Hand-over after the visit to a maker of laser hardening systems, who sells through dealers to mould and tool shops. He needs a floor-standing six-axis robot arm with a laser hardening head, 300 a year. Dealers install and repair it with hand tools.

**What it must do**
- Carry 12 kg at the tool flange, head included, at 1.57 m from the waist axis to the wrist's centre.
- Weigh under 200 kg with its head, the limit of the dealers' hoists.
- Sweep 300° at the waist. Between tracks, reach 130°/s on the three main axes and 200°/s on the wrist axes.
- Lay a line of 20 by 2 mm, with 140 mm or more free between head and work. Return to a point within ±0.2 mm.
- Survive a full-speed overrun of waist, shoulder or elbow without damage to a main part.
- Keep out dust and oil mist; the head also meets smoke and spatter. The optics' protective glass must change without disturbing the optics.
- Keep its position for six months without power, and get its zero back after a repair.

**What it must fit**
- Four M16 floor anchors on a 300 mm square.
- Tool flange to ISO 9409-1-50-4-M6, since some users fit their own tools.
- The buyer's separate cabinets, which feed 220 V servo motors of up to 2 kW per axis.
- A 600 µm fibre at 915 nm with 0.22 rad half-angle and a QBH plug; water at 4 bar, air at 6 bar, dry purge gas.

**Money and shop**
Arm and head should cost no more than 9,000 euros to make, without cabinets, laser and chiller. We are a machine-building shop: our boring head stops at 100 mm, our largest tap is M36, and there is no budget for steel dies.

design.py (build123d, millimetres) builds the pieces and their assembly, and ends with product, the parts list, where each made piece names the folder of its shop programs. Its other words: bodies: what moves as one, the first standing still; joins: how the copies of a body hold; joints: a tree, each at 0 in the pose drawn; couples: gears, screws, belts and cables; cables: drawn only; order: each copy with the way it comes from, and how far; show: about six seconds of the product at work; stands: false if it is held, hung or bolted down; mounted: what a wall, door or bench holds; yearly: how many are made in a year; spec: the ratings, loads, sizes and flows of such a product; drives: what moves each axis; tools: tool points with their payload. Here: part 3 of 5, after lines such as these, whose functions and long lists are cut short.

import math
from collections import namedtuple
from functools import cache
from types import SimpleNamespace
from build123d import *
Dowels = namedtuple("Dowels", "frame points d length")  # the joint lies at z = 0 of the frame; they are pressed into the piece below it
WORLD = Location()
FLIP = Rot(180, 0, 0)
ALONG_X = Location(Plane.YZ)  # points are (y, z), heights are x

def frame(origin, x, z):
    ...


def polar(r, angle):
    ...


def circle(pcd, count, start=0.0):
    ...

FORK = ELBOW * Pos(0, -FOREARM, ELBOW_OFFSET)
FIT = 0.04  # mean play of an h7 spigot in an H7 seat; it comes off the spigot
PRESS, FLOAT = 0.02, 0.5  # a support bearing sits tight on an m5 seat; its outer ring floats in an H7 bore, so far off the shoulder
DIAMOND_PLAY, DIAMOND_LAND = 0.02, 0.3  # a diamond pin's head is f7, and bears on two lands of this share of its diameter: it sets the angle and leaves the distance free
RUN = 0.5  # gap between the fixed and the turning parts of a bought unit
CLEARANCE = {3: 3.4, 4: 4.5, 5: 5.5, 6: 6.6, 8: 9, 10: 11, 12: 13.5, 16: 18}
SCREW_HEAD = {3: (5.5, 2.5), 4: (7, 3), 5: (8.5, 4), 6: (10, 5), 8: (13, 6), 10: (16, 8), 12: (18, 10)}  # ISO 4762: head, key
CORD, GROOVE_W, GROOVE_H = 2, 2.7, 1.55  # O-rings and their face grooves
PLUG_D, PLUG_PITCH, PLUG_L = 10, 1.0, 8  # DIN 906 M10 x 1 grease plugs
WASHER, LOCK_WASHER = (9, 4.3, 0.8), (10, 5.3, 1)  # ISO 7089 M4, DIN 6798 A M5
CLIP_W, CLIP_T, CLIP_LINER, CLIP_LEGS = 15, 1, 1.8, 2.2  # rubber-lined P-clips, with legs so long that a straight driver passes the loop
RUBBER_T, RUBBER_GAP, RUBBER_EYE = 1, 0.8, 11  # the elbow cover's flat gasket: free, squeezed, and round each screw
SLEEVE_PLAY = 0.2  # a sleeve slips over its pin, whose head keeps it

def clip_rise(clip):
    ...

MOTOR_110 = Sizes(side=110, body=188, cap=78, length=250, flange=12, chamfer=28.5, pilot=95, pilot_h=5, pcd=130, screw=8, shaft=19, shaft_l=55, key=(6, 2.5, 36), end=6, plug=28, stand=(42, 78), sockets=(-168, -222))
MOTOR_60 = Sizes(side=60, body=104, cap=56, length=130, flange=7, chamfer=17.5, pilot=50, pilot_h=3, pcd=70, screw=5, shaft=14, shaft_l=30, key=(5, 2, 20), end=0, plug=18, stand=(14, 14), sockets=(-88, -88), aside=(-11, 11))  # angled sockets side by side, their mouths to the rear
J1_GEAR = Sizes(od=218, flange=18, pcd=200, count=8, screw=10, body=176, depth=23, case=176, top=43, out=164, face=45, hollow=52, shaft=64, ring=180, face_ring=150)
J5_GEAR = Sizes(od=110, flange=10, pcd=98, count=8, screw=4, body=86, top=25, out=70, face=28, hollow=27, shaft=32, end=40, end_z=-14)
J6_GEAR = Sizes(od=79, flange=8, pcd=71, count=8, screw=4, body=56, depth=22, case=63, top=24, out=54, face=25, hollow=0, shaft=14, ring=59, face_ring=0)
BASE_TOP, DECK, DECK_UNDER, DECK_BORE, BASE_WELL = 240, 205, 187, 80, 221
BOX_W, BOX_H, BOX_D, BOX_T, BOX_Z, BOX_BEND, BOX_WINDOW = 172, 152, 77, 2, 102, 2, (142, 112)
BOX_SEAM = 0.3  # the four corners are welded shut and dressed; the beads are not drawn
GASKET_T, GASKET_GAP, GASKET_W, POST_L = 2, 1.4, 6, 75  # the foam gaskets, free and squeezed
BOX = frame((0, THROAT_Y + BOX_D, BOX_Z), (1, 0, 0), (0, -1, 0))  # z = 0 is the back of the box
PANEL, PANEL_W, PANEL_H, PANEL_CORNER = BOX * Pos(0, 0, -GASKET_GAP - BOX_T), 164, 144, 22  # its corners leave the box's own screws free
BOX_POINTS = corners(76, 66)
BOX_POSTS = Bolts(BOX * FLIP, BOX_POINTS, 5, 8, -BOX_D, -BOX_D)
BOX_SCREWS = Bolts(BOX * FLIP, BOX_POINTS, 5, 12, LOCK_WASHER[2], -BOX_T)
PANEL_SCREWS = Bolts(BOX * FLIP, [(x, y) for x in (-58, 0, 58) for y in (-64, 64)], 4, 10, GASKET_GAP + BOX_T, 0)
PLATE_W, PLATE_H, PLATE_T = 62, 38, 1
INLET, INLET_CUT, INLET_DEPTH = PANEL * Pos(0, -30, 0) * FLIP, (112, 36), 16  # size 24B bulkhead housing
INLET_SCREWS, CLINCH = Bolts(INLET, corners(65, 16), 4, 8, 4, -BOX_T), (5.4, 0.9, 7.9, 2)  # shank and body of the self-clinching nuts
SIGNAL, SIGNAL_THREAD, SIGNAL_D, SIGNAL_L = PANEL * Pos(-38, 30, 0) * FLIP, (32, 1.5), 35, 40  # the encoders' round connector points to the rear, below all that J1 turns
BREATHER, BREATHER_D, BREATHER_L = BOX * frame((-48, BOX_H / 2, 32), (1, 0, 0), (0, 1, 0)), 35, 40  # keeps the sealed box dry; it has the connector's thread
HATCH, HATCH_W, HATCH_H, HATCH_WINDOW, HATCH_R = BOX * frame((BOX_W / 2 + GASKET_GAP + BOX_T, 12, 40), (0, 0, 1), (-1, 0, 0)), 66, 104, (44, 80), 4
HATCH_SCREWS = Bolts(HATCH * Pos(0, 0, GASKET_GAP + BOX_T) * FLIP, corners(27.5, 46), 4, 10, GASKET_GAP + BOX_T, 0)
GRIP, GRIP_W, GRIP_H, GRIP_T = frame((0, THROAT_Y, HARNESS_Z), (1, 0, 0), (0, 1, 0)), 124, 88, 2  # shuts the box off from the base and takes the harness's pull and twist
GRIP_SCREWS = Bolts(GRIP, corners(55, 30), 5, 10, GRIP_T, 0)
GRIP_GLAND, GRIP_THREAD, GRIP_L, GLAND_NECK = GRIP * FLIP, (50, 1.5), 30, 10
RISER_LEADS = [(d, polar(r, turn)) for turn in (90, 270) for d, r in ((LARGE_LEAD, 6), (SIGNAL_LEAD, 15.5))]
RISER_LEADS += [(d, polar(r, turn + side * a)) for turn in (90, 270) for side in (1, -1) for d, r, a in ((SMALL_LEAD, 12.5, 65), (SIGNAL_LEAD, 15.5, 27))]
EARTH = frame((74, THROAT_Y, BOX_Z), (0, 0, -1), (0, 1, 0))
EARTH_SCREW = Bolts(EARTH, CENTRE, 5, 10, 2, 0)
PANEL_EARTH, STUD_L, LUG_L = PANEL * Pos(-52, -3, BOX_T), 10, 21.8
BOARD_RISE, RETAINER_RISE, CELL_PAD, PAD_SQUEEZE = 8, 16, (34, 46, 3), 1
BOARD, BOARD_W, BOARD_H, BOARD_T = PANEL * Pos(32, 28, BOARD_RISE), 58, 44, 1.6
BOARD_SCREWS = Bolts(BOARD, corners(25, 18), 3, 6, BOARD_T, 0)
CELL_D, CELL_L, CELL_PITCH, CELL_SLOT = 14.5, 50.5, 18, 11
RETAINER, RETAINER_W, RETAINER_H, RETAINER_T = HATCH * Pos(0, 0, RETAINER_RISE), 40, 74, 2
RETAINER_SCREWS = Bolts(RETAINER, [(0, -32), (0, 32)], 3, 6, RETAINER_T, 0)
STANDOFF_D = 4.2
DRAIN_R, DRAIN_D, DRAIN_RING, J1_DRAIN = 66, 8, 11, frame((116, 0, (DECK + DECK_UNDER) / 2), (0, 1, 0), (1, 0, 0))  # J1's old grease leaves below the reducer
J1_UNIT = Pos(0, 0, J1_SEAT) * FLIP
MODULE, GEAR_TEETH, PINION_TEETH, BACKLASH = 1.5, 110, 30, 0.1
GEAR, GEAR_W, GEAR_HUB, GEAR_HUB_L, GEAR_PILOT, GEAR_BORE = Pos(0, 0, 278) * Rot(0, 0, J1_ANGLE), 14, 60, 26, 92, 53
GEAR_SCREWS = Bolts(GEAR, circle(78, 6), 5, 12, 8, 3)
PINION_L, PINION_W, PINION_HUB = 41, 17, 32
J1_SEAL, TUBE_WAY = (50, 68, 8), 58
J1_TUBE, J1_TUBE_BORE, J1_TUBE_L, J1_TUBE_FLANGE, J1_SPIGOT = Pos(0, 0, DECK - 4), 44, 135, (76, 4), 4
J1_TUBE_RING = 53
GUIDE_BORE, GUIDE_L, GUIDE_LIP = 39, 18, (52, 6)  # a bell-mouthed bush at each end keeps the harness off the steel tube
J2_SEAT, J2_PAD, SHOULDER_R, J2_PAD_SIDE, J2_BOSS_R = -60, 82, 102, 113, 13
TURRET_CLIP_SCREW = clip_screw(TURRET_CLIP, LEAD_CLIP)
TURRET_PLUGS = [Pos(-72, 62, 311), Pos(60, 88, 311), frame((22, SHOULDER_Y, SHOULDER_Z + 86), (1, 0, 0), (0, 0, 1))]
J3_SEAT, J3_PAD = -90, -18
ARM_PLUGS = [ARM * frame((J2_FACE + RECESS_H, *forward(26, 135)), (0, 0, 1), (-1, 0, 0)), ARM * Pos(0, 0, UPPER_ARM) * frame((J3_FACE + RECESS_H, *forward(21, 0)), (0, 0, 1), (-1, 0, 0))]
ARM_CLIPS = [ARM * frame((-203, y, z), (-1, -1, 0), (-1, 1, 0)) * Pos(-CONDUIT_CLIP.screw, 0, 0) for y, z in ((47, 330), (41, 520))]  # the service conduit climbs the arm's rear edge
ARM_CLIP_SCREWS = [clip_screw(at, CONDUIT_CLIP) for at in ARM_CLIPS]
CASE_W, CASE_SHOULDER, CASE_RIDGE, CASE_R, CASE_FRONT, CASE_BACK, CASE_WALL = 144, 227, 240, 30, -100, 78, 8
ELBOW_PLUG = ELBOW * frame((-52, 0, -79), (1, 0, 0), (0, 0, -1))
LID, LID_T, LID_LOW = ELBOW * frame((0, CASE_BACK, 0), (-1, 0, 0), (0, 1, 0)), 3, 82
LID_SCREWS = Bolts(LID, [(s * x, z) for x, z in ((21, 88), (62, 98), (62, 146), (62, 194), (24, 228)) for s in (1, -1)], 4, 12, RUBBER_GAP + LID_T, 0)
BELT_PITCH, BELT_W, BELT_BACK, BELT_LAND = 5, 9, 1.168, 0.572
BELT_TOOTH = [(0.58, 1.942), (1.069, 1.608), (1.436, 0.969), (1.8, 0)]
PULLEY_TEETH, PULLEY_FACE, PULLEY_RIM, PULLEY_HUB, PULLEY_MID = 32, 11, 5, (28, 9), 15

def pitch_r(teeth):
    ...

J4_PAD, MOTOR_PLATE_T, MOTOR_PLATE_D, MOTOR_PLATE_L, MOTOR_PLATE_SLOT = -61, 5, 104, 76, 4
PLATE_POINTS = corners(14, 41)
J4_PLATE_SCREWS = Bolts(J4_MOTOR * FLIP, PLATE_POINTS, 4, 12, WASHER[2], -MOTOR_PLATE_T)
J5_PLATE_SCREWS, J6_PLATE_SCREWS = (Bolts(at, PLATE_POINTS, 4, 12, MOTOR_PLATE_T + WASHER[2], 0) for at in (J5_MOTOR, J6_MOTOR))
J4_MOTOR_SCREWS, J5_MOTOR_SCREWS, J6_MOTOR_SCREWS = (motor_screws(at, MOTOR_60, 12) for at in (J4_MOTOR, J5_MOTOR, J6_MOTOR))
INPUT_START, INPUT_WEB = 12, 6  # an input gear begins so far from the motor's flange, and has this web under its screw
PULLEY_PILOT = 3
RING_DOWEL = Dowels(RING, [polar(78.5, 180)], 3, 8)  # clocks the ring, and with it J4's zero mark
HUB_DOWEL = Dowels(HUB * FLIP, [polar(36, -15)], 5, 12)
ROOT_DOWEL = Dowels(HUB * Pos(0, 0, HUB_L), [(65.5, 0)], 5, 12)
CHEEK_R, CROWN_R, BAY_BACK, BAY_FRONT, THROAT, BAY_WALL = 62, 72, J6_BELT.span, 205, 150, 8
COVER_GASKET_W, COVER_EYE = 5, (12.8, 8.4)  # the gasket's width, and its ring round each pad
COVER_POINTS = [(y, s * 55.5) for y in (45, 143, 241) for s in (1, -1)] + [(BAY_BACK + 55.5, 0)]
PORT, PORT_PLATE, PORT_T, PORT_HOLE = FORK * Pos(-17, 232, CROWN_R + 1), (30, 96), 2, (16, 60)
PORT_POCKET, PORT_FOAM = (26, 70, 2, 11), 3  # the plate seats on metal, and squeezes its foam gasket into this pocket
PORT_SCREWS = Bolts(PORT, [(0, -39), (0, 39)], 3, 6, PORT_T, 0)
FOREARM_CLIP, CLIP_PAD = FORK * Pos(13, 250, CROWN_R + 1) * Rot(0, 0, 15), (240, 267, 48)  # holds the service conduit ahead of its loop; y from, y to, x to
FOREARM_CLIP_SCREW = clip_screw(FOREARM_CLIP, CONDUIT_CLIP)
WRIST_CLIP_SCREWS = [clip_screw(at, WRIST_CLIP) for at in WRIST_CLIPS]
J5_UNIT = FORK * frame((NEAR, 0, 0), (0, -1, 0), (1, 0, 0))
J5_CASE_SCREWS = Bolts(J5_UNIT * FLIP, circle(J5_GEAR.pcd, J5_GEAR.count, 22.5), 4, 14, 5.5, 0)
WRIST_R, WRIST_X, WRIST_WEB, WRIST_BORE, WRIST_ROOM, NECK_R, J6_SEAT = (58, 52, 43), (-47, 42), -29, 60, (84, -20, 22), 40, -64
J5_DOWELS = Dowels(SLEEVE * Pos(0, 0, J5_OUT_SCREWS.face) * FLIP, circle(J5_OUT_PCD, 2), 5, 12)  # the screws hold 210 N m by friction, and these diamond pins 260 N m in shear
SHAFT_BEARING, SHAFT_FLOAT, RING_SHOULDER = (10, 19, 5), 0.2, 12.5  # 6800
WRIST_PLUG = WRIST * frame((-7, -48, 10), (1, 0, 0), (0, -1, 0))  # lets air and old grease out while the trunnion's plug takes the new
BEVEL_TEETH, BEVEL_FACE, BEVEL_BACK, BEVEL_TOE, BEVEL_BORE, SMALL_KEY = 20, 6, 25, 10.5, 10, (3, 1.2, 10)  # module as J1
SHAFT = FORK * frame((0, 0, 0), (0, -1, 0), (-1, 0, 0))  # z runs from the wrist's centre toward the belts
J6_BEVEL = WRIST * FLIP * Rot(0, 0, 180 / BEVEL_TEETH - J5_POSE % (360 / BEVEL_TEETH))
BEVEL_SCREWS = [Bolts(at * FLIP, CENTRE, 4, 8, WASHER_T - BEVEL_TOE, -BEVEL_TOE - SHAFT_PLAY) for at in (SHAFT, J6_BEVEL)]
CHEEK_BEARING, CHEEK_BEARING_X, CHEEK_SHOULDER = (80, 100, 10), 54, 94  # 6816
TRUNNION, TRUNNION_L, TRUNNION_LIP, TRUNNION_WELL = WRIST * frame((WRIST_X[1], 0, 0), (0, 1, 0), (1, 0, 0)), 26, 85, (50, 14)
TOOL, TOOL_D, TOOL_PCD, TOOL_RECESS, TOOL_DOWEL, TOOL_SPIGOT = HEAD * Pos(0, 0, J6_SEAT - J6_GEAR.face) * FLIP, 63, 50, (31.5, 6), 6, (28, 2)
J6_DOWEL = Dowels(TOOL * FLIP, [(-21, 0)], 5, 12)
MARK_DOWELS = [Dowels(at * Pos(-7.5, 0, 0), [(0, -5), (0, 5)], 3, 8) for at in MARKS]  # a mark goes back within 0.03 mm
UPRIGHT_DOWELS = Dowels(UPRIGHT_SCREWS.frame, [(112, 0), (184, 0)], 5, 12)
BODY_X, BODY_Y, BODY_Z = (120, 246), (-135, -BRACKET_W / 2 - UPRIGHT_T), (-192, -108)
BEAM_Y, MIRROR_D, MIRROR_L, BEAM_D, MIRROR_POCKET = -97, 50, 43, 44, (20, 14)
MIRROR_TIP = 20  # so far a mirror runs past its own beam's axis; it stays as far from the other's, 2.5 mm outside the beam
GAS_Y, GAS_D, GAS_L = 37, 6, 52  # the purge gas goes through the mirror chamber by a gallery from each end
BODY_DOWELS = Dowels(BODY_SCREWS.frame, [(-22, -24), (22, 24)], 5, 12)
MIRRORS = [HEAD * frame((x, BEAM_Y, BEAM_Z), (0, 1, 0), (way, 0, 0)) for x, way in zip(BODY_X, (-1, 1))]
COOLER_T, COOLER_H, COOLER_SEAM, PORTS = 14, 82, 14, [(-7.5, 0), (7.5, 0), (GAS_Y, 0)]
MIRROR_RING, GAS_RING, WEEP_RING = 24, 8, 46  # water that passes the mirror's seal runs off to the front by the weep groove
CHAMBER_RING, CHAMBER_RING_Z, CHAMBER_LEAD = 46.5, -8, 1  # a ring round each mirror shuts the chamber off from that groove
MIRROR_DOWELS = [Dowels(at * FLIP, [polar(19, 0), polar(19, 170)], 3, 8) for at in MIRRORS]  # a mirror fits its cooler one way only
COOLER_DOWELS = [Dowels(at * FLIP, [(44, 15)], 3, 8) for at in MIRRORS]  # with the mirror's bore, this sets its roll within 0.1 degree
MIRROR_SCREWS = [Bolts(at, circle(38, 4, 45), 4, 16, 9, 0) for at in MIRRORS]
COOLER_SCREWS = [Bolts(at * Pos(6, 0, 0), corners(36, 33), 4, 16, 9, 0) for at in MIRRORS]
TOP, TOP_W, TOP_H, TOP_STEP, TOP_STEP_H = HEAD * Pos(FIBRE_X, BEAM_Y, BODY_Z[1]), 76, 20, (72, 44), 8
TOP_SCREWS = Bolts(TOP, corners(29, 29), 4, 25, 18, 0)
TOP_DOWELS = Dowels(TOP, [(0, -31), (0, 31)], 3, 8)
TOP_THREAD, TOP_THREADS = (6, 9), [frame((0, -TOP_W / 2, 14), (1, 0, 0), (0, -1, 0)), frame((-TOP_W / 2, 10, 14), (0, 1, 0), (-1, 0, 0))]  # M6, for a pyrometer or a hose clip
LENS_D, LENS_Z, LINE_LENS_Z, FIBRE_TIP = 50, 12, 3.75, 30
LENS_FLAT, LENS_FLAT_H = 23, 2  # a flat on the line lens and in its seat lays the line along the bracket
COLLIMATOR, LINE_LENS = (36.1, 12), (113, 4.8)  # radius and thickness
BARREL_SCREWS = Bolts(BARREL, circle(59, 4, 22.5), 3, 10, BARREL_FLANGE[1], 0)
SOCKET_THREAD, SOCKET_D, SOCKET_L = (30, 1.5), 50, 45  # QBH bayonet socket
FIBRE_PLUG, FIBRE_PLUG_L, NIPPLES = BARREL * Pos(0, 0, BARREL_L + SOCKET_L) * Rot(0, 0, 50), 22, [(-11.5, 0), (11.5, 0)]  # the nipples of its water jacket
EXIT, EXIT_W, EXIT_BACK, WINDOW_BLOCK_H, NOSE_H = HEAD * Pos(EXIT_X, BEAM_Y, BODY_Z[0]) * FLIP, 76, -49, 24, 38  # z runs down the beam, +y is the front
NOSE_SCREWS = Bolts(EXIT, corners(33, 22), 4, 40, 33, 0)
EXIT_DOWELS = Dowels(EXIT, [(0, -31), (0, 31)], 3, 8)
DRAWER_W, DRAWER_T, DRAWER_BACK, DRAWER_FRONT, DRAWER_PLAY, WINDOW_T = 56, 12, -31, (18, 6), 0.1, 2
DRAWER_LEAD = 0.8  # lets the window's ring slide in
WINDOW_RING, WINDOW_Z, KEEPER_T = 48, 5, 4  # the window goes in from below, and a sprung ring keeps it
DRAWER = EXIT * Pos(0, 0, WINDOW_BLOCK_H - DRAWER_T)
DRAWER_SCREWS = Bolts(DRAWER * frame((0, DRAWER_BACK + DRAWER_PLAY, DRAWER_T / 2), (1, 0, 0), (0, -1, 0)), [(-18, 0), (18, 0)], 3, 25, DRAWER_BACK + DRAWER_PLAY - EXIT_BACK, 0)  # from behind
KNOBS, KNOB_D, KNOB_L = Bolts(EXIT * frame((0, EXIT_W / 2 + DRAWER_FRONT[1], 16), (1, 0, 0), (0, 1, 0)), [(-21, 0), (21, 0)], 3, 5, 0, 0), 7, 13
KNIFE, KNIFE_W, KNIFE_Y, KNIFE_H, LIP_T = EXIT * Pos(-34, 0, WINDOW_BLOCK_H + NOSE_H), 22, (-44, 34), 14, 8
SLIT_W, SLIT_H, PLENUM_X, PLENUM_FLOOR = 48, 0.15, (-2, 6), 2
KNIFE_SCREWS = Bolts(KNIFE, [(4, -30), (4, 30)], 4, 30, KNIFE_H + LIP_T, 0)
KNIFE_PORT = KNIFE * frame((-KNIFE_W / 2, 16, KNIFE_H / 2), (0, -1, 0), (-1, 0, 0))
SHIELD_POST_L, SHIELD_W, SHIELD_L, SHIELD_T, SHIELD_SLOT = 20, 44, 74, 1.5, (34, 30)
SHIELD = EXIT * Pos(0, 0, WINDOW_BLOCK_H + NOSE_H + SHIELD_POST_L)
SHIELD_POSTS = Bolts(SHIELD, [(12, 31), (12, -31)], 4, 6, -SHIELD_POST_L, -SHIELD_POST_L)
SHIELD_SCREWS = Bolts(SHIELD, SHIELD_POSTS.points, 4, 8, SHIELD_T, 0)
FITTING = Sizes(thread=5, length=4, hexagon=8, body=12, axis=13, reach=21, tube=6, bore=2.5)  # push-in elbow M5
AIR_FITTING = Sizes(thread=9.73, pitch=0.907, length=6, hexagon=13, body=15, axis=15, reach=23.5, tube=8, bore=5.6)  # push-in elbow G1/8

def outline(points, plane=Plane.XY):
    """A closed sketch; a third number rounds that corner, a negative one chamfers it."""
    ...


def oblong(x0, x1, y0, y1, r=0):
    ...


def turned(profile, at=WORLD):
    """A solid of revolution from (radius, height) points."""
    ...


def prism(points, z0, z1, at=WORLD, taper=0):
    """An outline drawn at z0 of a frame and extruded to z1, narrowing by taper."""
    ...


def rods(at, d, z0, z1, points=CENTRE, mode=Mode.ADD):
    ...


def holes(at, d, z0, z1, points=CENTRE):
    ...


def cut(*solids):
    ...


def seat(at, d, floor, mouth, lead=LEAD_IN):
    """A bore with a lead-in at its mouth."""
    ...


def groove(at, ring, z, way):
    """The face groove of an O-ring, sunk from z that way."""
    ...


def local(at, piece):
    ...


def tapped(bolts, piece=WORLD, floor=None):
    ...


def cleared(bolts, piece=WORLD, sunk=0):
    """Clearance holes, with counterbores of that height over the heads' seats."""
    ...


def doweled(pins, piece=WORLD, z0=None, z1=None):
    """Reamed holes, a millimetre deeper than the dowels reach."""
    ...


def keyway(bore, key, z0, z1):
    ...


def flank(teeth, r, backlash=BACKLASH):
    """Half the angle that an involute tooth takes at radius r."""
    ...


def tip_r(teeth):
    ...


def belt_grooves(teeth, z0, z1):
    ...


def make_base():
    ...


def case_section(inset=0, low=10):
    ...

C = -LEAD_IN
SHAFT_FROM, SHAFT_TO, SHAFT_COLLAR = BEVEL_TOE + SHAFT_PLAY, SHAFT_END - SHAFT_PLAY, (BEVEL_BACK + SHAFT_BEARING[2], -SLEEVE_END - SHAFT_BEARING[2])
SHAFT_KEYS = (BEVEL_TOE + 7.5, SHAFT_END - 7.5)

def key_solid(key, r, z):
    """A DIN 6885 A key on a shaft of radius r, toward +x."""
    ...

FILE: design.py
@cache
def make_mirror_cooler():
    x0, x1 = (y - BEAM_Y for y in BODY_Y)
    with BuildPart() as cooler:
        add(prism(oblong(x0, x1, -COOLER_H / 2, COOLER_H / 2, 1), 0, COOLER_T))
        cut(prism(oblong(COOLER_SEAM + 8, COOLER_SEAM + 11, -COOLER_H, COOLER_H), COOLER_T - 2, COOLER_T))
        holes(WORLD, FITTING.thread, 0, COOLER_T, PORTS)
        for bolts in (MIRROR_SCREWS[0], COOLER_SCREWS[0]):
            cleared(bolts, MIRRORS[0], COOLER_T - bolts.head)
        groove(WORLD, MIRROR_RING, 0, 1)
        groove(Pos(GAS_Y, 0, 0), GAS_RING, 0, 1)
        groove(WORLD, WEEP_RING, 0, 1)
        for y in ((WEEP_RING + CORD) / 2, -(WEEP_RING + CORD) / 2):  # either way up, one slot leaves the groove's lowest point
            cut(prism(oblong(x0, 0, y - GROOVE_W / 2, y + GROOVE_W / 2), 0, GROOVE_H))
        for pins in (MIRROR_DOWELS[0], COOLER_DOWELS[0]):
            doweled(pins, MIRRORS[0])
    return cooler.part


def make_lens_block():
    with BuildPart() as top:
        add(prism(oblong(-TOP_W / 2, TOP_W / 2, -TOP_W / 2, TOP_W / 2, 1), 0, TOP_H))
        far, near = (size / 2 for size in TOP_STEP)
        arm = [(far, -near), (far, near), (near, near, 5.5)]
        add(prism([(*tuple(Vector(x, y).rotate(Axis.Z, turn))[:2], *r) for turn in range(0, 360, 90) for x, y, *r in arm], TOP_H, TOP_H + TOP_STEP_H))
        seat(WORLD, LENS_D, LENS_Z, TOP_H + TOP_STEP_H)
        holes(WORLD, BEAM_D, 0, LENS_Z)
        cleared(TOP_SCREWS, TOP, TOP_H - TOP_SCREWS.head)
        tapped(BARREL_SCREWS, TOP)
        doweled(TOP_DOWELS, TOP)
        for at in TOP_THREADS:
            holes(at, TOP_THREAD[0], -TOP_THREAD[1], 0)
    return top.part


def make_window_block():
    half = EXIT_W / 2
    with BuildPart() as block:
        add(prism(oblong(-half, half, EXIT_BACK, half, 1), 0, WINDOW_BLOCK_H))
        cut(prism([(-DRAWER_W / 2, half), (-DRAWER_W / 2, DRAWER_BACK, 6), (DRAWER_W / 2, DRAWER_BACK, 6), (DRAWER_W / 2, half)], WINDOW_BLOCK_H - DRAWER_T, WINDOW_BLOCK_H))
        floor = WINDOW_BLOCK_H - DRAWER_T
        cut(prism([(half, floor - DRAWER_LEAD), (half, floor), (half - DRAWER_LEAD, floor)], 1 - DRAWER_W / 2, DRAWER_W / 2 - 1, ALONG_X))
        holes(WORLD, BEAM_D, 0, WINDOW_BLOCK_H)
        seat(WORLD, LENS_D, LINE_LENS_Z, 0)
        add(prism(oblong(-LENS_D / 4, LENS_D / 4, LENS_FLAT, LENS_D / 2 + 1), LINE_LENS_Z - LENS_FLAT_H, LINE_LENS_Z))
        holes(WORLD, CLEARANCE[NOSE_SCREWS.d], 0, WINDOW_BLOCK_H, NOSE_SCREWS.points)
        cleared(DRAWER_SCREWS, EXIT)
        doweled(EXIT_DOWELS, EXIT)
    return block.part


def make_window_drawer():
    half, front, (h, t) = DRAWER_W / 2 - DRAWER_PLAY, EXIT_W / 2, DRAWER_FRONT
    with BuildPart() as drawer:
        side = [(half, DRAWER_BACK + DRAWER_PLAY, 7), (half, front - 7), (half - 4, front - 7, 3.3), (half - 4, front, 3.3), (half, front), (half, front + 1)]  # with a relief for the cutter
        add(prism(side + [(-p[0], *p[1:]) for p in side[::-1]], DRAWER_PLAY, DRAWER_T - DRAWER_PLAY))
        add(prism(oblong(-front, front, front, front + t), DRAWER_T - DRAWER_PLAY - h, DRAWER_T - DRAWER_PLAY))
        seat(WORLD, LENS_D + 0.1, WINDOW_Z, DRAWER_T - DRAWER_PLAY)
        groove(WORLD, WINDOW_RING, DRAWER_PLAY, 1)
        holes(WORLD, BEAM_D, 0, DRAWER_T)
        for bolts in (DRAWER_SCREWS, KNOBS):
            tapped(bolts, DRAWER)
    return drawer.part


def make_nose_block():
    half, low = EXIT_W / 2, WINDOW_BLOCK_H + NOSE_H
    with BuildPart() as nose:
        add(prism(oblong(-half, half, EXIT_BACK, half, 3), WINDOW_BLOCK_H, low))
        holes(WORLD, BEAM_D, WINDOW_BLOCK_H, low)
        cleared(NOSE_SCREWS, EXIT, low - NOSE_SCREWS.head)
        for bolts in (KNIFE_SCREWS, SHIELD_POSTS):
            tapped(bolts, EXIT)
    return nose.part


def make_air_knife():
    with BuildPart() as knife:
        add(prism(oblong(-KNIFE_W / 2, KNIFE_W / 2, *KNIFE_Y, 2), 0, KNIFE_H))
        cut(prism(oblong(*PLENUM_X, -SLIT_W / 2, SLIT_W / 2, 3), PLENUM_FLOOR, KNIFE_H))
        cut(prism(oblong(sum(PLENUM_X) / 2, KNIFE_W / 2, -SLIT_W / 2, SLIT_W / 2), KNIFE_H - SLIT_H, KNIFE_H))
        holes(local(KNIFE_PORT, KNIFE), AIR_FITTING.thread, -KNIFE_W / 2, 0)
        cleared(KNIFE_SCREWS, KNIFE)
    return knife.part


def make_jet_lip():
    with BuildPart() as lip:
        add(prism(oblong(-KNIFE_W / 2, KNIFE_W / 2, *KNIFE_Y, 2), KNIFE_H, KNIFE_H + LIP_T))
        cleared(KNIFE_SCREWS, KNIFE)
    return lip.part


# ================================================================ sheet pieces
def plate(w, h, t, r=3):
    return prism(oblong(-w / 2, w / 2, -h / 2, h / 2, r), 0, t)


def make_connector_box():
    outer = BOX_BEND + BOX_T
    with BuildPart() as box:
        add(prism(oblong(outer - BOX_W / 2, BOX_W / 2 - outer, outer - BOX_H / 2, BOX_H / 2 - outer), 0, BOX_T))
        for turn in range(0, 360, 90):
            reach, half = (BOX_W / 2, BOX_H / 2) if turn % 180 == 0 else (BOX_H / 2, BOX_W / 2)
            bend = [(reach - outer - 1, 0), (reach, 0, outer), (reach, outer + 1), (reach - BOX_T, outer + 1), (reach - BOX_T, BOX_T, BOX_BEND), (reach - outer - 1, BOX_T)]
            for profile, end in ((bend, half - outer - BOX_SEAM), (oblong(reach - BOX_T, reach, outer + BOX_SEAM, BOX_D - GASKET_GAP), half - BOX_T - BOX_SEAM)):
                add(prism(profile, -end, end, Rot(0, 0, turn) * Plane.XZ.location))
        cut(plate(*BOX_WINDOW, BOX_T, 12))
        holes(local(BREATHER, BOX), SIGNAL_THREAD[0] + 0.5, -BOX_T, 0)
        cut(local(HATCH_SCREWS.frame, BOX) * FLIP * plate(*HATCH_WINDOW, BOX_T, HATCH_R))
        holes(local(HATCH_SCREWS.frame, BOX), CLINCH[0], -BOX_T, 0, HATCH_SCREWS.points)
        holes(WORLD, CLEARANCE[BOX_SCREWS.d], 0, BOX_T, BOX_POINTS)
        holes(WORLD, CLINCH[0], 0, BOX_T, PANEL_SCREWS.points)
    return box.part


def make_box_gasket():
    w, h = BOX_W + 2, BOX_H + 2
    with BuildPart() as gasket:
        add(plate(w, h, GASKET_T))
        cut(plate(w - 2 * GASKET_W, h - 2 * GASKET_W, GASKET_T))
    return gasket.part

def make_panel_gasket():
    with BuildPart() as gasket:
        add(plate(PANEL_W, PANEL_H, GASKET_T, -PANEL_CORNER))
        cut(plate(*BOX_WINDOW, GASKET_T, 12))
        holes(WORLD, CLEARANCE[PANEL_SCREWS.d], 0, GASKET_T, PANEL_SCREWS.points)
    return gasket.part


def make_gland_plate():
    with BuildPart() as grip:
        add(plate(GRIP_W, GRIP_H, GRIP_T, 5))
        holes(WORLD, GRIP_THREAD[0] + 0.5, 0, GRIP_T)
        cleared(GRIP_SCREWS, GRIP)
    return grip.part


def make_connector_panel():
    with BuildPart() as panel:
        add(plate(PANEL_W, PANEL_H, BOX_T, -PANEL_CORNER))
        cut(local(INLET, PANEL) * Pos(0, 0, -BOX_T) * plate(*INLET_CUT, BOX_T, 2))
        holes(WORLD, CLEARANCE[PANEL_SCREWS.d], 0, BOX_T, PANEL_SCREWS.points)
        holes(local(PANEL_EARTH, PANEL), EARTH_SCREW.d, -BOX_T, 0)
        holes(local(INLET, PANEL), CLINCH[0], -BOX_T, 0, INLET_SCREWS.points)
        holes(local(SIGNAL, PANEL), SIGNAL_THREAD[0] + 0.5, -BOX_T, 0)
        holes(local(BOARD, PANEL), STANDOFF_D, -BOARD_RISE, 0, BOARD_SCREWS.points)
    return panel.part


def make_battery_cover():
    with BuildPart() as cover:
        add(plate(HATCH_W, HATCH_H, BOX_T, 5))
        cleared(HATCH_SCREWS, HATCH)
        holes(WORLD, STANDOFF_D, 0, BOX_T, RETAINER_SCREWS.points)
    return cover.part


def make_battery_gasket():
    with BuildPart() as gasket:
        add(plate(HATCH_W, HATCH_H, GASKET_T, 5))
        cut(plate(*HATCH_WINDOW, GASKET_T, HATCH_R))
        holes(WORLD, CLEARANCE[HATCH_SCREWS.d], 0, GASKET_T, HATCH_SCREWS.points)
    return gasket.part


def make_cell_retainer():
    with BuildPart() as retainer:
        add(plate(RETAINER_W, RETAINER_H, RETAINER_T))
        cut(*[Pos(x * CELL_PITCH / 2, 0, 0) * plate(CELL_SLOT, CELL_L + 0.5, RETAINER_T, 0) for x in (-1, 1)])
        cleared(RETAINER_SCREWS, RETAINER)
    return retainer.part


def make_battery_board():
    with BuildPart() as board:
        add(plate(BOARD_W, BOARD_H, BOARD_T, 0))
        holes(WORLD, 3.2, 0, BOARD_T, BOARD_SCREWS.points)
    return board.part


def make_rating_plate():
    with BuildPart() as label:
        add(plate(PLATE_W, PLATE_H, PLATE_T, 4))
    return label.part


@cache
def make_motor_plate():
    with BuildPart() as carrier:
        with BuildSketch():
            Circle(MOTOR_PLATE_D / 2)
            Rectangle(MOTOR_PLATE_L, MOTOR_PLATE_D + 1, mode=Mode.INTERSECT)
            Circle(MOTOR_60.pilot / 2 + 0.15, mode=Mode.SUBTRACT)
            with Locations(*PLATE_POINTS):  # the belt is tensioned along these slots
                SlotCenterToCenter(MOTOR_PLATE_SLOT, 5, mode=Mode.SUBTRACT)
        extrude(amount=MOTOR_PLATE_T)
        holes(WORLD, MOTOR_60.screw, 0, MOTOR_PLATE_T, J4_MOTOR_SCREWS.points)
    return carrier.part


def lid_plan(inset, low):
    return [(*p[:2], 6) if len(p) < 3 else p for p in case_section(inset, low)]


def make_elbow_cover():
    with BuildPart() as lid:
        add(prism(lid_plan(1, LID_LOW), 0, LID_T))
        cleared(LID_SCREWS, LID)
    return lid.part


def make_elbow_gasket():
    with BuildPart() as gasket:
        add(prism(lid_plan(1, LID_LOW), 0, RUBBER_T))
        cut(prism(lid_plan(CASE_WALL, LID_LOW + CASE_WALL), 0, RUBBER_T))
        rods(WORLD, RUBBER_EYE, 0, RUBBER_T, LID_SCREWS.points)
        cleared(LID_SCREWS, LID)
    return gasket.part


@cache
def make_cover_gasket():
    with BuildPart() as gasket:
        with BuildSketch():
            with Locations((BAY_BACK / 2, 0)):
                SlotCenterToCenter(BAY_BACK, 2 * CHEEK_R)
                SlotCenterToCenter(BAY_BACK, 2 * (CHEEK_R - COVER_GASKET_W), mode=Mode.SUBTRACT)
            with Locations(*COVER_POINTS):
                Circle(COVER_EYE[0] / 2)
                Circle(COVER_EYE[1] / 2, mode=Mode.SUBTRACT)
        extrude(amount=GASKET_T)
    return gasket.part


def make_port_gasket():
    w, l, _, r = PORT_POCKET
    with BuildPart() as gasket:
        add(plate(w - FLOAT, l - FLOAT, PORT_FOAM, r))
        cut(plate(*PORT_HOLE, PORT_FOAM, 7))
    return gasket.part


def make_port_plate():
    with BuildPart() as lid:
        add(plate(*PORT_PLATE, PORT_T, 10))
        cleared(PORT_SCREWS, PORT)
    return lid.part


def make_spatter_shield():
    with BuildPart() as shield:
        add(plate(SHIELD_W, SHIELD_L, SHIELD_T))
        cut(plate(*SHIELD_SLOT, SHIELD_T))
        cleared(SHIELD_SCREWS, SHIELD)
    return shield.part


# ================================================================ bought parts
def hexagon(across, z0, z1, mode=Mode.ADD):
    with BuildSketch(Plane.XY.offset(z0)) as shape:
        RegularPolygon(across / 2, 6, major_radius=False)
    extrude(shape.sketch, amount=z1 - z0, mode=mode)


@cache
def make_screw(d, length):
    head, key = SCREW_HEAD[d]
    with BuildPart() as screw:
        add(turned([(0, -length), (d / 2, -length, -0.12 * d), (d / 2, 0), (head / 2, 0), (head / 2, d, -0.1 * d), (0, d)]))
        hexagon(key, 0.45 * d, d, Mode.SUBTRACT)
    return screw.part


def heads(bolts, drop=0):
    return [bolts.frame * Pos(*p, bolts.head - drop) for p in bolts.points]


def screws(*sets):
    return [at * make_screw(b.d, b.length) for b in sets for at in heads(b)]


@cache
def make_ring(outside, bore, height, edge=0):
    """Washers, buffers, standoffs, windows."""
    with BuildPart() as ring:
        add(turned(oblong(bore / 2, outside / 2, 0, height, -edge)))
    return ring.part


@cache
def make_pin(d, length):
    with BuildPart() as pin:
        add(turned([(0, 0), (d / 2, 0, -0.1 * d), (d / 2, length, -0.1 * d), (0, length)]))
    return pin.part


@cache
def make_diamond_pin(d, length):
    """The upper half is the head, whose four flats leave a land toward +y and one toward -y."""
    r, land, half = (d - DIAMOND_PLAY) / 2, DIAMOND_LAND * d / 2, length / 2
    waist = land + math.sqrt(r ** 2 - land ** 2) * math.tan(math.radians(30))
    with BuildPart() as pin:
        add(turned([(0, 0), (d / 2, 0, -0.1 * d), (d / 2, half), (r, half), (r, length, -0.1 * d), (0, length)]))
        with BuildSketch(Plane.XY.offset(half)):
            Rectangle(2 * d, 2 * d)
            add(outline([(waist, 0), (0, waist * math.sqrt(3)), (-waist, 0), (0, -waist * math.sqrt(3))]), mode=Mode.SUBTRACT)
        extrude(amount=half, mode=Mode.SUBTRACT)
    return pin.part


def make_buffer(pin):
    return make_ring(pin.sleeve, pin.d + SLEEVE_PLAY, pin.length, 2.5)


def dowels(*sets):
    return [pins.frame * Pos(*p, -pins.length / 2) * make_pin(pins.d, pins.length) for pins in sets for p in pins.points]


def diamond_pins(*sets):
    """Each is relieved along the line to its frame's origin."""
    return [pins.frame * Pos(x, y, -pins.length / 2) * Rot(0, 0, math.degrees(math.atan2(y, x))) * make_diamond_pin(pins.d, pins.length) for pins in sets for x, y in pins.points]


def one_of_each(pairs, k):
    return [pins._replace(points=[pins.points[k]]) for pins in pairs]


def make_o_ring(bore):
    with BuildPart() as ring:
        Torus((bore + CORD) / 2, CORD / 2)
    return ring.part


def make_bearing_ring(size, outer):
    bore, outside, width = size
    third = (outside - bore) / 6
    with BuildPart() as ring:
        add(make_ring(outside, bore + 2 * third + 0.2, width, 0.3) if outer else make_ring(bore + 2 * third, bore, width, 0.3))
        with Locations((0, 0, width / 2)):  # the row of balls, and its track in the outer ring
            Torus((bore + outside) / 4, 0.75 * third + 0.03 * outer, mode=Mode.SUBTRACT if outer else Mode.ADD)
    return ring.part


def make_shaft_seal(bore, outside, width):
    lip, rim, u = bore / 2, outside / 2, width / 8
    with BuildPart() as seal:
        add(turned([(lip, 2 * u), (lip + u, 0.8 * u), (lip + 2.5 * u, u), (lip + 2.5 * u, 6 * u), (rim - 2 * u, 6 * u), (rim - 2 * u, 0), (rim, 0, -0.6 * u), (rim, width), (lip + u, width)]))
    return seal.part


@cache
def make_plug():
    with BuildPart() as plug:
        rods(WORLD, PLUG_D, -PLUG_L, 0)
        hexagon(5, -4, 0, Mode.SUBTRACT)
    return plug.part


@cache
def make_post(d, across, length, stud):
    """A hexagon standoff with a stud below and a tapped hole above."""
    with BuildPart() as post:
        hexagon(across, 0, length)
        rods(WORLD, d, -stud, 0)
        holes(WORLD, d, length - 2.4 * d, length)
    return post.part


def rotor_profile(m, gap=0):
    """Shaft, magnet drum, brake disc and encoder disc, in that order from the flange back."""
    r, drum, brake, cap = m.shaft / 2 + gap, 0.27 * m.side + gap, -m.body + 18, -m.length + 12
    steps = [(-m.flange - 10 + gap, brake + 14 - gap, drum), (brake + gap, brake - 4 - gap, 0.34 * m.side + gap), (cap + 2 + gap, cap - gap, 0.25 * m.side + gap)]
    return [(0, m.pilot_h + 1), (r, m.pilot_h + 1), *(p for a, b, big in steps for p in ((r, a), (big, a), (big, b), (r, b))), (0, cap - gap)]


@cache
def make_motor_case(m, sealed=False):
    half, wide = m.side / 2, m.plug / 2
    with BuildPart() as case:
        add(prism(oblong(-half, half, -half, half, 0.1 * m.side), -m.flange, 0))
        add(prism(oblong(-half, half, -half, half, -m.chamfer), -m.body, -m.flange))
        add(turned([(0, -m.length), (m.cap / 2, -m.length, 0.1 * m.cap), (m.cap / 2, -m.body), (0, -m.body)]))
        add(turned([(0, 0), ((m.pilot - FIT) / 2, 0), ((m.pilot - FIT) / 2, m.pilot_h, C), (0, m.pilot_h)]))
        for y, z, high in zip(getattr(m, "aside", (0, 0)), m.sockets, m.stand):  # keyed sockets: power and brake, then encoder
            add(prism(oblong(y - wide, y + wide, z - wide, z + wide, 3), -m.cap / 2 + 8, -half - min(high, 14), ALONG_X))
            if y:
                holes(WORLD, high - 4, z - wide, z, [(-half - high / 2, y)])
            if high > m.plug:  # the large motors have round elbow plugs
                add(turned([(0, -half), (wide - 2, -half), (wide - 2, -half - high, 5), (0, -half - high)], ALONG_X * Pos(0, z, 0)))
                rods(WORLD, m.plug - 8, z, z + m.plug, [(wide - half - high, 0)])
        holes(WORLD, CLEARANCE[m.screw], -m.flange, 0, circle(m.pcd, 4, 45))
        cut(turned(rotor_profile(m, 0.1)))
        if sealed:
            groove(WORLD, m.pilot + 3, 0, -1)
    return case.part


@cache
def make_motor_rotor(m):
    with BuildPart() as rotor:
        add(turned(rotor_profile(m)))
        add(turned([(0, 0), ((m.shaft - 0.01) / 2, 0), ((m.shaft - 0.01) / 2, m.shaft_l, C), (0, m.shaft_l)]))
        add(key_solid((m.key[0] - 0.02, *m.key[1:]), m.shaft / 2, m.shaft_l - m.key[2] / 2 - 2))
        if m.end:
            rods(WORLD, m.shaft + 5, m.pilot_h + 1, m.shaft_l + 0.5 - PINION_L if m is MOTOR_110 else m.pilot_h + 4)
            holes(WORLD, m.end, m.shaft_l - 19, m.shaft_l)
    return rotor.part


def flange_holes(g, bolts, at):
    holes(local(bolts.frame, at), CLEARANCE[g.screw], -g.flange, g.flange, bolts.points)


def spigot_r(d):
    return (d - FIT) / 2


def make_reducer_case(g, bolts, at):
    with BuildPart() as case:
        add(turned([(g.shaft / 2 + RUN, -g.depth), (spigot_r(g.body), -g.depth, -1), (spigot_r(g.body), 0), (spigot_r(g.od), 0, -1), (spigot_r(g.od), g.flange, -1), (g.case / 2, g.flange),
                    (g.case / 2, g.top, -0.8), (g.out / 2 + 0.1, g.top), (g.out / 2 + 0.1, 2), (g.shaft / 2 + RUN, 2)]))
        flange_holes(g, bolts, at)
        if g.ring:
            groove(WORLD, g.ring, 0, 1)
    return case.part


def make_reducer_output(g, at, *sets):
    bore = g.shaft / 2 + RUN
    with BuildPart() as output:
        if g is J1_GEAR:
            inner = [(DECK_BORE / 2 - FIT / 2, g.face), (DECK_BORE / 2 - FIT / 2, g.face + J1_SPIGOT, C), (J1_SEAL[0] / 2 + 0.05, g.face + J1_SPIGOT, C), (J1_SEAL[0] / 2 + 0.05, 24), (bore, 24)]
        elif g is J6_GEAR:
            inner = [(TOOL_SPIGOT[0] / 2, g.face), (TOOL_SPIGOT[0] / 2, g.face - 3), (0, g.face - 3), (0, 12), (bore, 12)]
        else:
            inner = [(bore, g.face)]
        add(turned([(bore, 2.1), (spigot_r(g.out), 2.1), (spigot_r(g.out), g.face, -0.6), *inner]))
        for row in sets:
            (doweled if isinstance(row, Dowels) else tapped)(row, at)
        if g is J1_GEAR:
            holes(WORLD, DRAIN_D, 0, g.face, [(DRAIN_R, 0)])
            groove(Pos(DRAIN_R, 0, 0), DRAIN_RING, g.face, -1)
            groove(WORLD, J1_TUBE_RING, g.face + J1_SPIGOT, -1)
        if getattr(g, "face_ring", 0):
            groove(WORLD, g.face_ring, g.face, -1)
    return output.part


def make_j5_reducer_case():
    g = J5_GEAR
    with BuildPart() as case:
        add(turned([(g.end / 2 + RUN, -g.flange), (g.od / 2, -g.flange, C), (g.od / 2, 0, C), ((g.body - FIT) / 2, 0), ((g.body - FIT) / 2, g.top, -0.8), (g.out / 2 + 0.1, g.top), (g.out / 2 + 0.1, 2), (g.shaft / 2 + RUN, 2), (g.shaft / 2 + RUN, -6.5), (g.end / 2 + RUN, -6.5)]))
        cleared(J5_CASE_SCREWS, J5_UNIT, g.flange - J5_CASE_SCREWS.head)
    return case.part


def make_hollow_input(g, at, bolts):
    with BuildPart() as shaft:
        add(turned([(g.hollow / 2, g.end_z), ((g.end - FIT) / 2, g.end_z, C), ((g.end - FIT) / 2, g.end_z + 6.6), (g.shaft / 2, g.end_z + 6.6), (g.shaft / 2, g.face - 1), (g.hollow / 2, g.face - 1)]))
        holes(local(bolts.frame, at), bolts.d, PULLEY_PILOT - 6.5, PULLEY_PILOT, bolts.points)
    return shaft.part


def make_j1_input():
    g, low = J1_GEAR, local(J1_UNIT, GEAR).position.Z
    with BuildPart() as hub:
        add(turned([(g.hollow / 2, low - 20), (g.shaft / 2, low - 20), (g.shaft / 2, low + g.depth + RUN), ((GEAR_PILOT - FIT) / 2, low + g.depth + RUN), ((GEAR_PILOT - FIT) / 2, GEAR_SCREWS.face, C), (g.hollow / 2, GEAR_SCREWS.face)]))
        tapped(GEAR_SCREWS, GEAR)
    return hub.part


def make_input_gear(g, m, reach):
    """The reducer's input gear, bored for the motor; its teeth lie inside the unit."""
    with BuildPart() as gear:
        add(turned([(m.shaft / 2, INPUT_START + 3, C), (g.shaft / 2, INPUT_START + 3, C), (g.shaft / 2, reach, -1), (6, reach), (6, m.shaft_l + INPUT_WEB), (CLEARANCE[m.end] / 2, m.shaft_l + INPUT_WEB), (CLEARANCE[m.end] / 2, m.shaft_l), (m.shaft / 2, m.shaft_l)]))
        keyway(m.shaft, m.key, 0, m.shaft_l)
    return gear.part


def make_j6_input():
    g = J6_GEAR
    with BuildPart() as shaft:
        add(turned([(0, SHAFT_FROM), ((BEVEL_BORE - 0.01) / 2, SHAFT_FROM, C), ((BEVEL_BORE - 0.01) / 2, BEVEL_BACK), (g.shaft / 2, BEVEL_BACK), (g.shaft / 2, 11 - J6_SEAT), (0, 11 - J6_SEAT)]))
        add(key_solid((SMALL_KEY[0] - 0.02, *SMALL_KEY[1:]), BEVEL_BORE / 2, SHAFT_KEYS[0]))
        tapped(BEVEL_SCREWS[1], J6_BEVEL)
    return shaft.part


def make_key():
    with BuildPart() as key:
        add(key_solid((SMALL_KEY[0] - 0.02, SMALL_KEY[1] - 0.02, SMALL_KEY[2] - 0.1), BEVEL_BORE / 2, 0))
    return key.part


@cache
def make_mitre_gear():
    """The apex of the pitch cone is the origin."""
    cone, slant = MODULE * BEVEL_TEETH / math.sqrt(2), math.sqrt(0.5)
    toe, virtual = 1 - BEVEL_FACE / cone, 2 * cone / MODULE
    heel = lambda r, across=0: Vector(r * slant, across, 2 * cone * slant - r * slant)
    side = [(r, flank(virtual, r, 0.2)) for r in (cone + k * MODULE for k in (-1.6, -0.8, -0.4, 0, 0.5, 0.95))]
    section = [heel(r * math.cos(a), s * r * math.sin(a)) for s, row in ((1, side), (-1, side[::-1])) for r, a in row]
    root = heel(cone - 1.3 * MODULE)
    with BuildPart() as gear:
        add(turned([(BEVEL_BORE / 2, BEVEL_TOE), (root.X * toe - 1.2, BEVEL_TOE), (root.X * toe - 0.6, root.Z * toe), (root.X * toe, root.Z * toe), (root.X, root.Z), (10, root.Z + 3), (10, BEVEL_BACK - 1), (RING_SHOULDER / 2, BEVEL_BACK - 1), (RING_SHOULDER / 2, BEVEL_BACK), (BEVEL_BORE / 2, BEVEL_BACK)]))
        tooth = Solid.make_loft([Wire.make_polygon([p * f for p in section]) for f in (0.995, toe + 0.01)], ruled=True)
        add([Rot(0, 0, 360 * k / BEVEL_TEETH) * tooth for k in range(BEVEL_TEETH)])
        keyway(BEVEL_BORE, SMALL_KEY, 0, BEVEL_BACK)
    return gear.part


SET_SCREW = frame((0, MOTOR_60.shaft / 2 + 5, PULLEY_HUB[1] / 2 + 1), (1, 0, 0), (0, 1, 0))


@cache
def make_motor_pulley():
    r, hub, low, high = tip_r(PULLEY_TEETH), PULLEY_HUB[0] / 2, PULLEY_HUB[1], 2 * PULLEY_MID - PULLEY_HUB[1]
    rim = r + PULLEY_RIM / 2
    with BuildPart() as pulley:
        add(turned([(MOTOR_60.shaft / 2, 0, C), (hub, 0), (hub, low), (rim, low), (rim, low + 1), (r, low + 1), (r, high - 1), (rim, high - 1), (rim, high), (MOTOR_60.shaft / 2, high, C)]))
        belt_grooves(PULLEY_TEETH, low + 1, high - 1)
        keyway(MOTOR_60.shaft, MOTOR_60.key, 0, high)
        holes(SET_SCREW, 4, -6, 3)
    return pulley.part


@cache
def make_set_screw():
    with BuildPart() as screw:
        add(turned([(0, -5), (2, -5, -0.48), (2, 0), (0, 0)]))
        hexagon(2, -1.95, 0, Mode.SUBTRACT)
    return screw.part


def make_belt(belt):
    r1, r2, span = pitch_r(PULLEY_TEETH), pitch_r(belt.driven), belt.span
    a = math.asin((r1 - r2) / span)
    run, wrap = span * math.cos(a), r2 * (math.pi - 2 * a)

    def along(s, h):
        if s < run:
            return (r1 + h) * math.sin(a) + s * math.cos(a), (r1 + h) * math.cos(a) - s * math.sin(a)
        if s < run + wrap:
            t = math.pi / 2 - a - (s - run) / r2
            return span + (r2 + h) * math.cos(t), (r2 + h) * math.sin(t)
        if (s := s - run - wrap) < run:
            return span + (r2 + h) * math.sin(a) - s * math.cos(a), -(r2 + h) * math.cos(a) - s * math.sin(a)
        t = a - math.pi / 2 - (s - run) / r1
        return (r1 + h) * math.cos(t), (r1 + h) * math.sin(t)

    tooth = [(-u, depth) for u, depth in BELT_TOOTH[::-1]] + BELT_TOOTH
    first, second = along(0, BELT_BACK), along(run, BELT_BACK)
    with BuildPart() as loop:
        with BuildSketch():
            with BuildLine():
                Line(first, second)
                ThreePointArc(second, (span + r2 + BELT_BACK, 0), (second[0], -second[1]))
                Line((second[0], -second[1]), (first[0], -first[1]))
                ThreePointArc((first[0], -first[1]), (-r1 - BELT_BACK, 0), first)
            make_face()
            Polygon(*[along((k + 0.5) * BELT_PITCH + u, -BELT_LAND - depth) for k in range(belt.teeth) for u, depth in tooth][::-1], align=None, mode=Mode.SUBTRACT)
        extrude(amount=BELT_W / 2, both=True)
    return loop.part


def make_inlet():
    w, h = INLET_CUT
    with BuildPart() as inlet:
        add(plate(140, 44, INLET_SCREWS.head, 4))
        add(prism(oblong(-w / 2 - 3, w / 2 + 3, -20, 20, 4), 0, 28))
        cut(prism(oblong(-w / 2, w / 2, -17, 17, 2), 20, 28))
        add(prism(oblong(2 - w / 2, w / 2 - 2, 2 - h / 2, h / 2 - 2, 2), -INLET_DEPTH, 0))
        for s in (1, -1):  # the two latch levers
            for y in (19.5, -22):
                add(prism([(s * 34, 10, 3), (s * 46, 10, 3), (s * 57, 33, 3), (s * 30, 33, 3)], -y, -y - 2.5, Plane.XZ.location))
        holes(WORLD, CLEARANCE[INLET_SCREWS.d], 0, INLET_SCREWS.head, INLET_SCREWS.points)
    return inlet.part


def make_gland(thread, bore, outside, length, leads):
    with BuildPart() as gland:
        rods(WORLD, thread, -GLAND_NECK, 0)
        hexagon(max(outside - 4, thread + 4), 0, 6)
        add(turned([(0, 6), (outside / 2, 6, -1), (outside / 2, length, 3), (0, length)]))
        holes(WORLD, bore, 0, length)
        for d, point in leads:  # the insert that seals and grips them
            holes(WORLD, d, -GLAND_NECK, 0, [point])
        holes(WORLD, outside - 7, 10, length)
    return gland.part


def make_signal_connector():
    r = SIGNAL_D / 2
    with BuildPart() as connector:
        rods(WORLD, SIGNAL_THREAD[0], -GLAND_NECK, 0)
        hexagon(SIGNAL_THREAD[0] + 4, 0, 6)
        add(turned([(0, 6), (r, 6, -1), (r, SIGNAL_L, 2), (r - 3, SIGNAL_L), (r - 3, SIGNAL_L - 12), (0, SIGNAL_L - 12)]))
        add(prism(oblong(r - 5, r - 2, -1.5, 1.5), SIGNAL_L - 12, SIGNAL_L - 2))  # its key
    return connector.part


def make_breather():
    r = BREATHER_D / 2
    with BuildPart() as breather:
        rods(WORLD, SIGNAL_THREAD[0], -GLAND_NECK, 0)
        hexagon(SIGNAL_THREAD[0] + 4, 0, 6)
        add(turned([(0, 6), (r - 3, 6), (r - 3, 8), (r, 8, -1), (r, BREATHER_L, 3), (0, BREATHER_L)]))  # the air goes in under its cap, through a membrane
        holes(WORLD, SIGNAL_THREAD[0] - 8, -GLAND_NECK, BREATHER_L - 6)
    return breather.part


def make_nut(thread, across, height):
    with BuildPart() as nut:
        hexagon(across, 0, height)
        holes(WORLD, thread, 0, height)
    return nut.part


def make_stud():
    with BuildPart() as stud:
        add(turned([(0, 0), (EARTH_SCREW.d / 2, 0), (EARTH_SCREW.d / 2, STUD_L, -0.6), (0, STUD_L)]))
    return stud.part


@cache
def make_clip_band(clip):
    """What it holds runs along y over the origin; the legs point to +x."""
    rise, bend, upper, end = clip_rise(clip), 2 * CLIP_T, CLIP_LEGS - CLIP_T / 2, clip.screw + CLIP_W / 2
    r = rise - CLIP_T / 2
    fall = math.degrees(math.asin((rise - upper - bend) / (r + bend)))
    heel = polar(r + bend, fall)[0]
    with BuildPart() as band:
        with BuildLine(Plane.XZ) as path:
            Line((end, CLIP_T / 2), (0, CLIP_T / 2))
            CenterArc((0, rise), r, -90, -270 - fall)
            CenterArc((heel, upper + bend), bend, 180 - fall, 90 + fall)
            Line((heel, upper), (end, upper))
        with BuildSketch(Plane((end, 0, CLIP_T / 2), x_dir=(0, 1, 0), z_dir=(-1, 0, 0))):
            Rectangle(CLIP_W, CLIP_T)
        sweep(path=path.line)
        holes(WORLD, 6.4, 0, CLIP_LEGS, [(clip.screw, 0)])
    return band.part


@cache
def make_clip_liner(clip):
    with BuildPart() as liner:
        revolve(outline(oblong(-CLIP_W / 2 - 1, CLIP_W / 2 + 1, CLIP_T, CLIP_T + CLIP_LINER), Plane.YZ), Axis((0, 0, clip_rise(clip)), (0, 1, 0)), clip.wrap)
    return liner.part


@cache
def make_clinch_nut():
    shank, sunk, body, height = CLINCH
    with BuildPart() as nut:
        add(turned([(2, -sunk), (shank / 2, -sunk), (shank / 2, 0), (body / 2, 0), (body / 2, height), (2, height)]))
    return nut.part


@cache
def make_earth_lug():
    with BuildPart() as lug:
        rods(WORLD, 9.5, 0, 1)
        add(prism(oblong(0, 10, -2.4, 2.4), 0, 1))
        rods(ALONG_X, 6.7, 8.3, LUG_L, [(0, 2.8)])
        holes(ALONG_X, 3.6, 14, LUG_L, [(0, 2.8)])
        holes(WORLD, 5.3, 0, 1)
    return lug.part


def make_vent():
    with BuildPart() as vent:
        rods(WORLD, FITTING.thread, -FITTING.length, 0)
        hexagon(8, 0, 3)
        add(turned([(0, 3), (3.5, 3), (3, 7, 1), (0, 7)]))
        holes(WORLD, 2.5, -FITTING.length, 4)
    return vent.part


@cache
def make_fitting(f):
    collar = f.tube / 2 + 1
    with BuildPart() as elbow:
        rods(WORLD, f.thread, -f.length, 0)
        hexagon(f.hexagon, 0, 4)
        rods(WORLD, f.body - 3, 4, f.axis)
        add(turned([(0, -f.body / 2), (f.body / 2, -f.body / 2, 3), (f.body / 2, f.reach - 3), (collar, f.reach - 3), (collar, f.reach - 1), (f.body / 2 - 0.5, f.reach - 1), (f.body / 2 - 0.5, f.reach), (0, f.reach)], ALONG_X * Pos(0, f.axis, 0)))
        holes(ALONG_X, f.tube, -f.bore / 2 - 0.25, f.reach, [(0, f.axis)])
        holes(WORLD, f.bore, -f.length, f.axis)
    return elbow.part


def sag(radius, across):
    return radius - math.sqrt(radius ** 2 - across ** 2 / 4)


def make_lens(radius, thickness, flat=None):
    """Plano-convex, standing on its flat side."""
    r = LENS_D / 2 - 0.05
    with BuildPart() as lens:
        with BuildSketch(Plane.XZ):
            with BuildLine():
                rim = (r, thickness - sag(radius, 2 * r))
                Polyline((0, thickness), (0, 0), (r, 0), rim)
                RadiusArc((0, thickness), rim, radius)
            make_face()
        revolve(axis=Axis.Z)
        if flat:
            cut(prism(oblong(-r, r, -LENS_D, 0.05 - flat), 0, thickness))
    return lens.part


@cache
def make_mirror():
    """The gilded face looks along -y and -z: the first mirror up at the collimator, the second down at the line lens."""
    r, end, (pocket, deep) = (MIRROR_D - 0.06) / 2, MIRROR_L + MIRROR_TIP, MIRROR_POCKET
    with BuildPart() as mirror:
        add(turned([(0, -end), (r, -end), (r, 0, C), (pocket / 2, 0), (pocket / 2, -deep), (0, -deep)]))
        split(bisect_by=Plane((0, 0, -MIRROR_L), z_dir=(0, 1, 1)), keep=Keep.TOP)
        cut(turned(oblong(MIRROR_D / 2 - GROOVE_H, MIRROR_D, CHAMBER_RING_Z - GROOVE_W / 2, CHAMBER_RING_Z + GROOVE_W / 2)))
        tapped(MIRROR_SCREWS[0], MIRRORS[0])
        doweled(MIRROR_DOWELS[0], MIRRORS[0])
    return mirror.part


def make_disc(d, height):
    with BuildPart() as disc:
        rods(WORLD, d, 0, height)
    return disc.part


@cache
def make_knob():
    with BuildPart() as knob:
        add(turned([(0, 0), (KNOB_D / 2 - 1, 0), (KNOB_D / 2 - 1.5, KNOB_L - 4), (KNOB_D / 2, KNOB_L - 3.5), (KNOB_D / 2, KNOB_L, 1.5), (0, KNOB_L)]))
        rods(WORLD, KNOBS.d, -KNOBS.length, 0)
    return knob.part


def make_cell_pad():
    with BuildPart() as pad:
        add(plate(*CELL_PAD))
    return pad.part


def make_fibre_socket():
    r, thread = SOCKET_D / 2, SOCKET_THREAD[0] / 2
    with BuildPart() as socket:
        add(turned([(8, -9), (thread, -9, C), (thread, 0), (r, 0, -1), (r, 19), (r - 1, 19), (r - 1, 21), (r, 21), (r, SOCKET_L - 8, 14), (12, SOCKET_L), (8, SOCKET_L)]))
    return socket.part

def make_fibre_plug():
    with BuildPart() as plug:
        add(turned([(0, -FIBRE_TIP), (8, -FIBRE_TIP, C), (8, 0), (10, 0), (10, 12, -1), (7, 12), (7, FIBRE_PLUG_L, -1), (0, FIBRE_PLUG_L)]))
        rods(WORLD, FITTING.tube + 2.5, 2, FIBRE_PLUG_L, NIPPLES)
        holes(WORLD, FITTING.tube, FIBRE_PLUG_L - 8, FIBRE_PLUG_L, NIPPLES)
        holes(WORLD, 4, 4, FIBRE_PLUG_L, NIPPLES)
        cut(turned(oblong(5, 8.5, 3, 10)))  # water jacket
        for x, _ in NIPPLES:
            holes(ALONG_X, 3.5, 0.6 * x, x, [(0, 6.5)])
    return plug.part


def make_sensor():
    with BuildPart() as sensor:
        rods(WORLD, FITTING.thread, -5, 0)
        rods(WORLD, 12, 0, 3)
        add(prism(oblong(-9, 9, -10, 10, 2), 3, 18))
    return sensor.part


# ================================================================ assembly
SEAL_SUNK = GROOVE_H - CORD / 2 + 0.22  # an O-ring's middle lies so far below the face of its groove
J1_RINGS = [J1_UNIT * Pos(0, 0, SEAL_SUNK), J1_UNIT * Pos(0, 0, J1_GEAR.face - SEAL_SUNK)]
CELL_BED = RETAINER * Pos(0, 0, BOX_T - RETAINER_RISE)
CELLS = [CELL_BED * frame((x * CELL_PITCH / 2, -CELL_L / 2, CELL_PAD[2] - PAD_SQUEEZE + CELL_D / 2), (1, 0, 0), (0, 1, 0)) for x in (-1, 1)]
SHAFT_BEARINGS = [SHAFT * Pos(0, 0, z) for z in (BEVEL_BACK, SHAFT_COLLAR[1])]
CHEEK_SEAT = FORK * ALONG_X * Pos(0, 0, CHEEK_BEARING_X)
PLUGS = [*TURRET_PLUGS, *ARM_PLUGS, ELBOW_PLUG, TRUNNION * Pos(0, 0, TRUNNION_L), WRIST_PLUG, J1_DRAIN]
CONDUIT_CLIPS, CLIP_SCREWS = [*ARM_CLIPS, FOREARM_CLIP], [*ARM_CLIP_SCREWS, FOREARM_CLIP_SCREW, TURRET_CLIP_SCREW, *WRIST_CLIP_SCREWS]
# The second pin of each pair is a diamond pin; so are those beside the pilots of the reducers and the forearm
OPTIC_PAIRS, FRAME_PAIRS = [*MIRROR_DOWELS, TOP_DOWELS, EXIT_DOWELS], [UPRIGHT_DOWELS, BODY_DOWELS]
OPTIC_DOWELS, OPTIC_DIAMONDS = [*one_of_each(OPTIC_PAIRS, 0), *COOLER_DOWELS], one_of_each(OPTIC_PAIRS, 1)
FRAME_DOWELS, FRAME_DIAMONDS = one_of_each(FRAME_PAIRS, 0), [HUB_DOWEL, J5_DOWELS, J6_DOWEL, ROOT_DOWEL, *one_of_each(FRAME_PAIRS, 1)]
ZERO_DOWELS, ZERO_DIAMONDS = [*one_of_each(MARK_DOWELS, 0), RING_DOWEL], one_of_each(MARK_DOWELS, 1)
PLATE_SCREWS = (J4_PLATE_SCREWS, J5_PLATE_SCREWS, J6_PLATE_SCREWS)
COLLIMATOR_FLAT = LENS_Z + COLLIMATOR[1] - sag(COLLIMATOR[0], BEAM_D)  # its round side centres itself on the edge of the beam passage
J2_REACH, J3_REACH = J2_PAD - J2_SEAT + 20, J3_PAD - J3_SEAT + 16

if __name__ == "__main__":
    assembly = Compound(children=[
        WORLD * make_base(),  # Base-1
        *[at * make_post(5, 8, POST_L, BOX_POSTS.length) for at in heads(BOX_POSTS)],  # Box post
        BOX * make_connector_box(),  # Connector box-1
        BOX * Pos(0, 0, BOX_D - GASKET_T) * make_box_gasket(),  # Box gasket-1
        *[at * make_ring(*LOCK_WASHER) for at in heads(BOX_SCREWS, LOCK_WASHER[2])],  # Box washer
        *screws(BOX_SCREWS),  # Box screw
        *[at * FLIP * make_clinch_nut() for at in heads(PANEL_SCREWS, PANEL_SCREWS.head + BOX_T)],  # Panel nut
        SIGNAL * make_signal_connector(),  # Signal connector-1
        SIGNAL * Pos(0, 0, -BOX_T) * FLIP * make_nut(SIGNAL_THREAD[0], 36, 7),  # Signal nut-1
        BREATHER * make_breather(),  # Breather-1
        BREATHER * Pos(0, 0, -BOX_T) * FLIP * make_nut(SIGNAL_THREAD[0], 36, 7),  # Breather nut-1
        GRIP * make_gland_plate(),  # Gland plate-1
        *screws(GRIP_SCREWS),  # Gland plate screw
        GRIP_GLAND * make_gland(GRIP_THREAD[0], GUIDE_BORE, 52, GRIP_L, RISER_LEADS),  # Harness gland-1
        GRIP * Pos(0, 0, GRIP_T) * make_nut(GRIP_THREAD[0], 55, 7),  # Gland nut-1
        *[at * make_ring(*LOCK_WASHER) for at in (EARTH, PANEL_EARTH)],  # Earth washer
        *[at * Pos(0, 0, LOCK_WASHER[2]) * make_earth_lug() for at in (EARTH, PANEL_EARTH)],  # Earth lug
        PANEL_EARTH * Pos(0, 0, -BOX_T) * make_stud(),  # Earth stud-1
        PANEL_EARTH * Pos(0, 0, EARTH_SCREW.head) * make_nut(EARTH_SCREW.d, 8, 4.7),  # Earth nut-1
        *screws(EARTH_SCREW),  # Earth screw
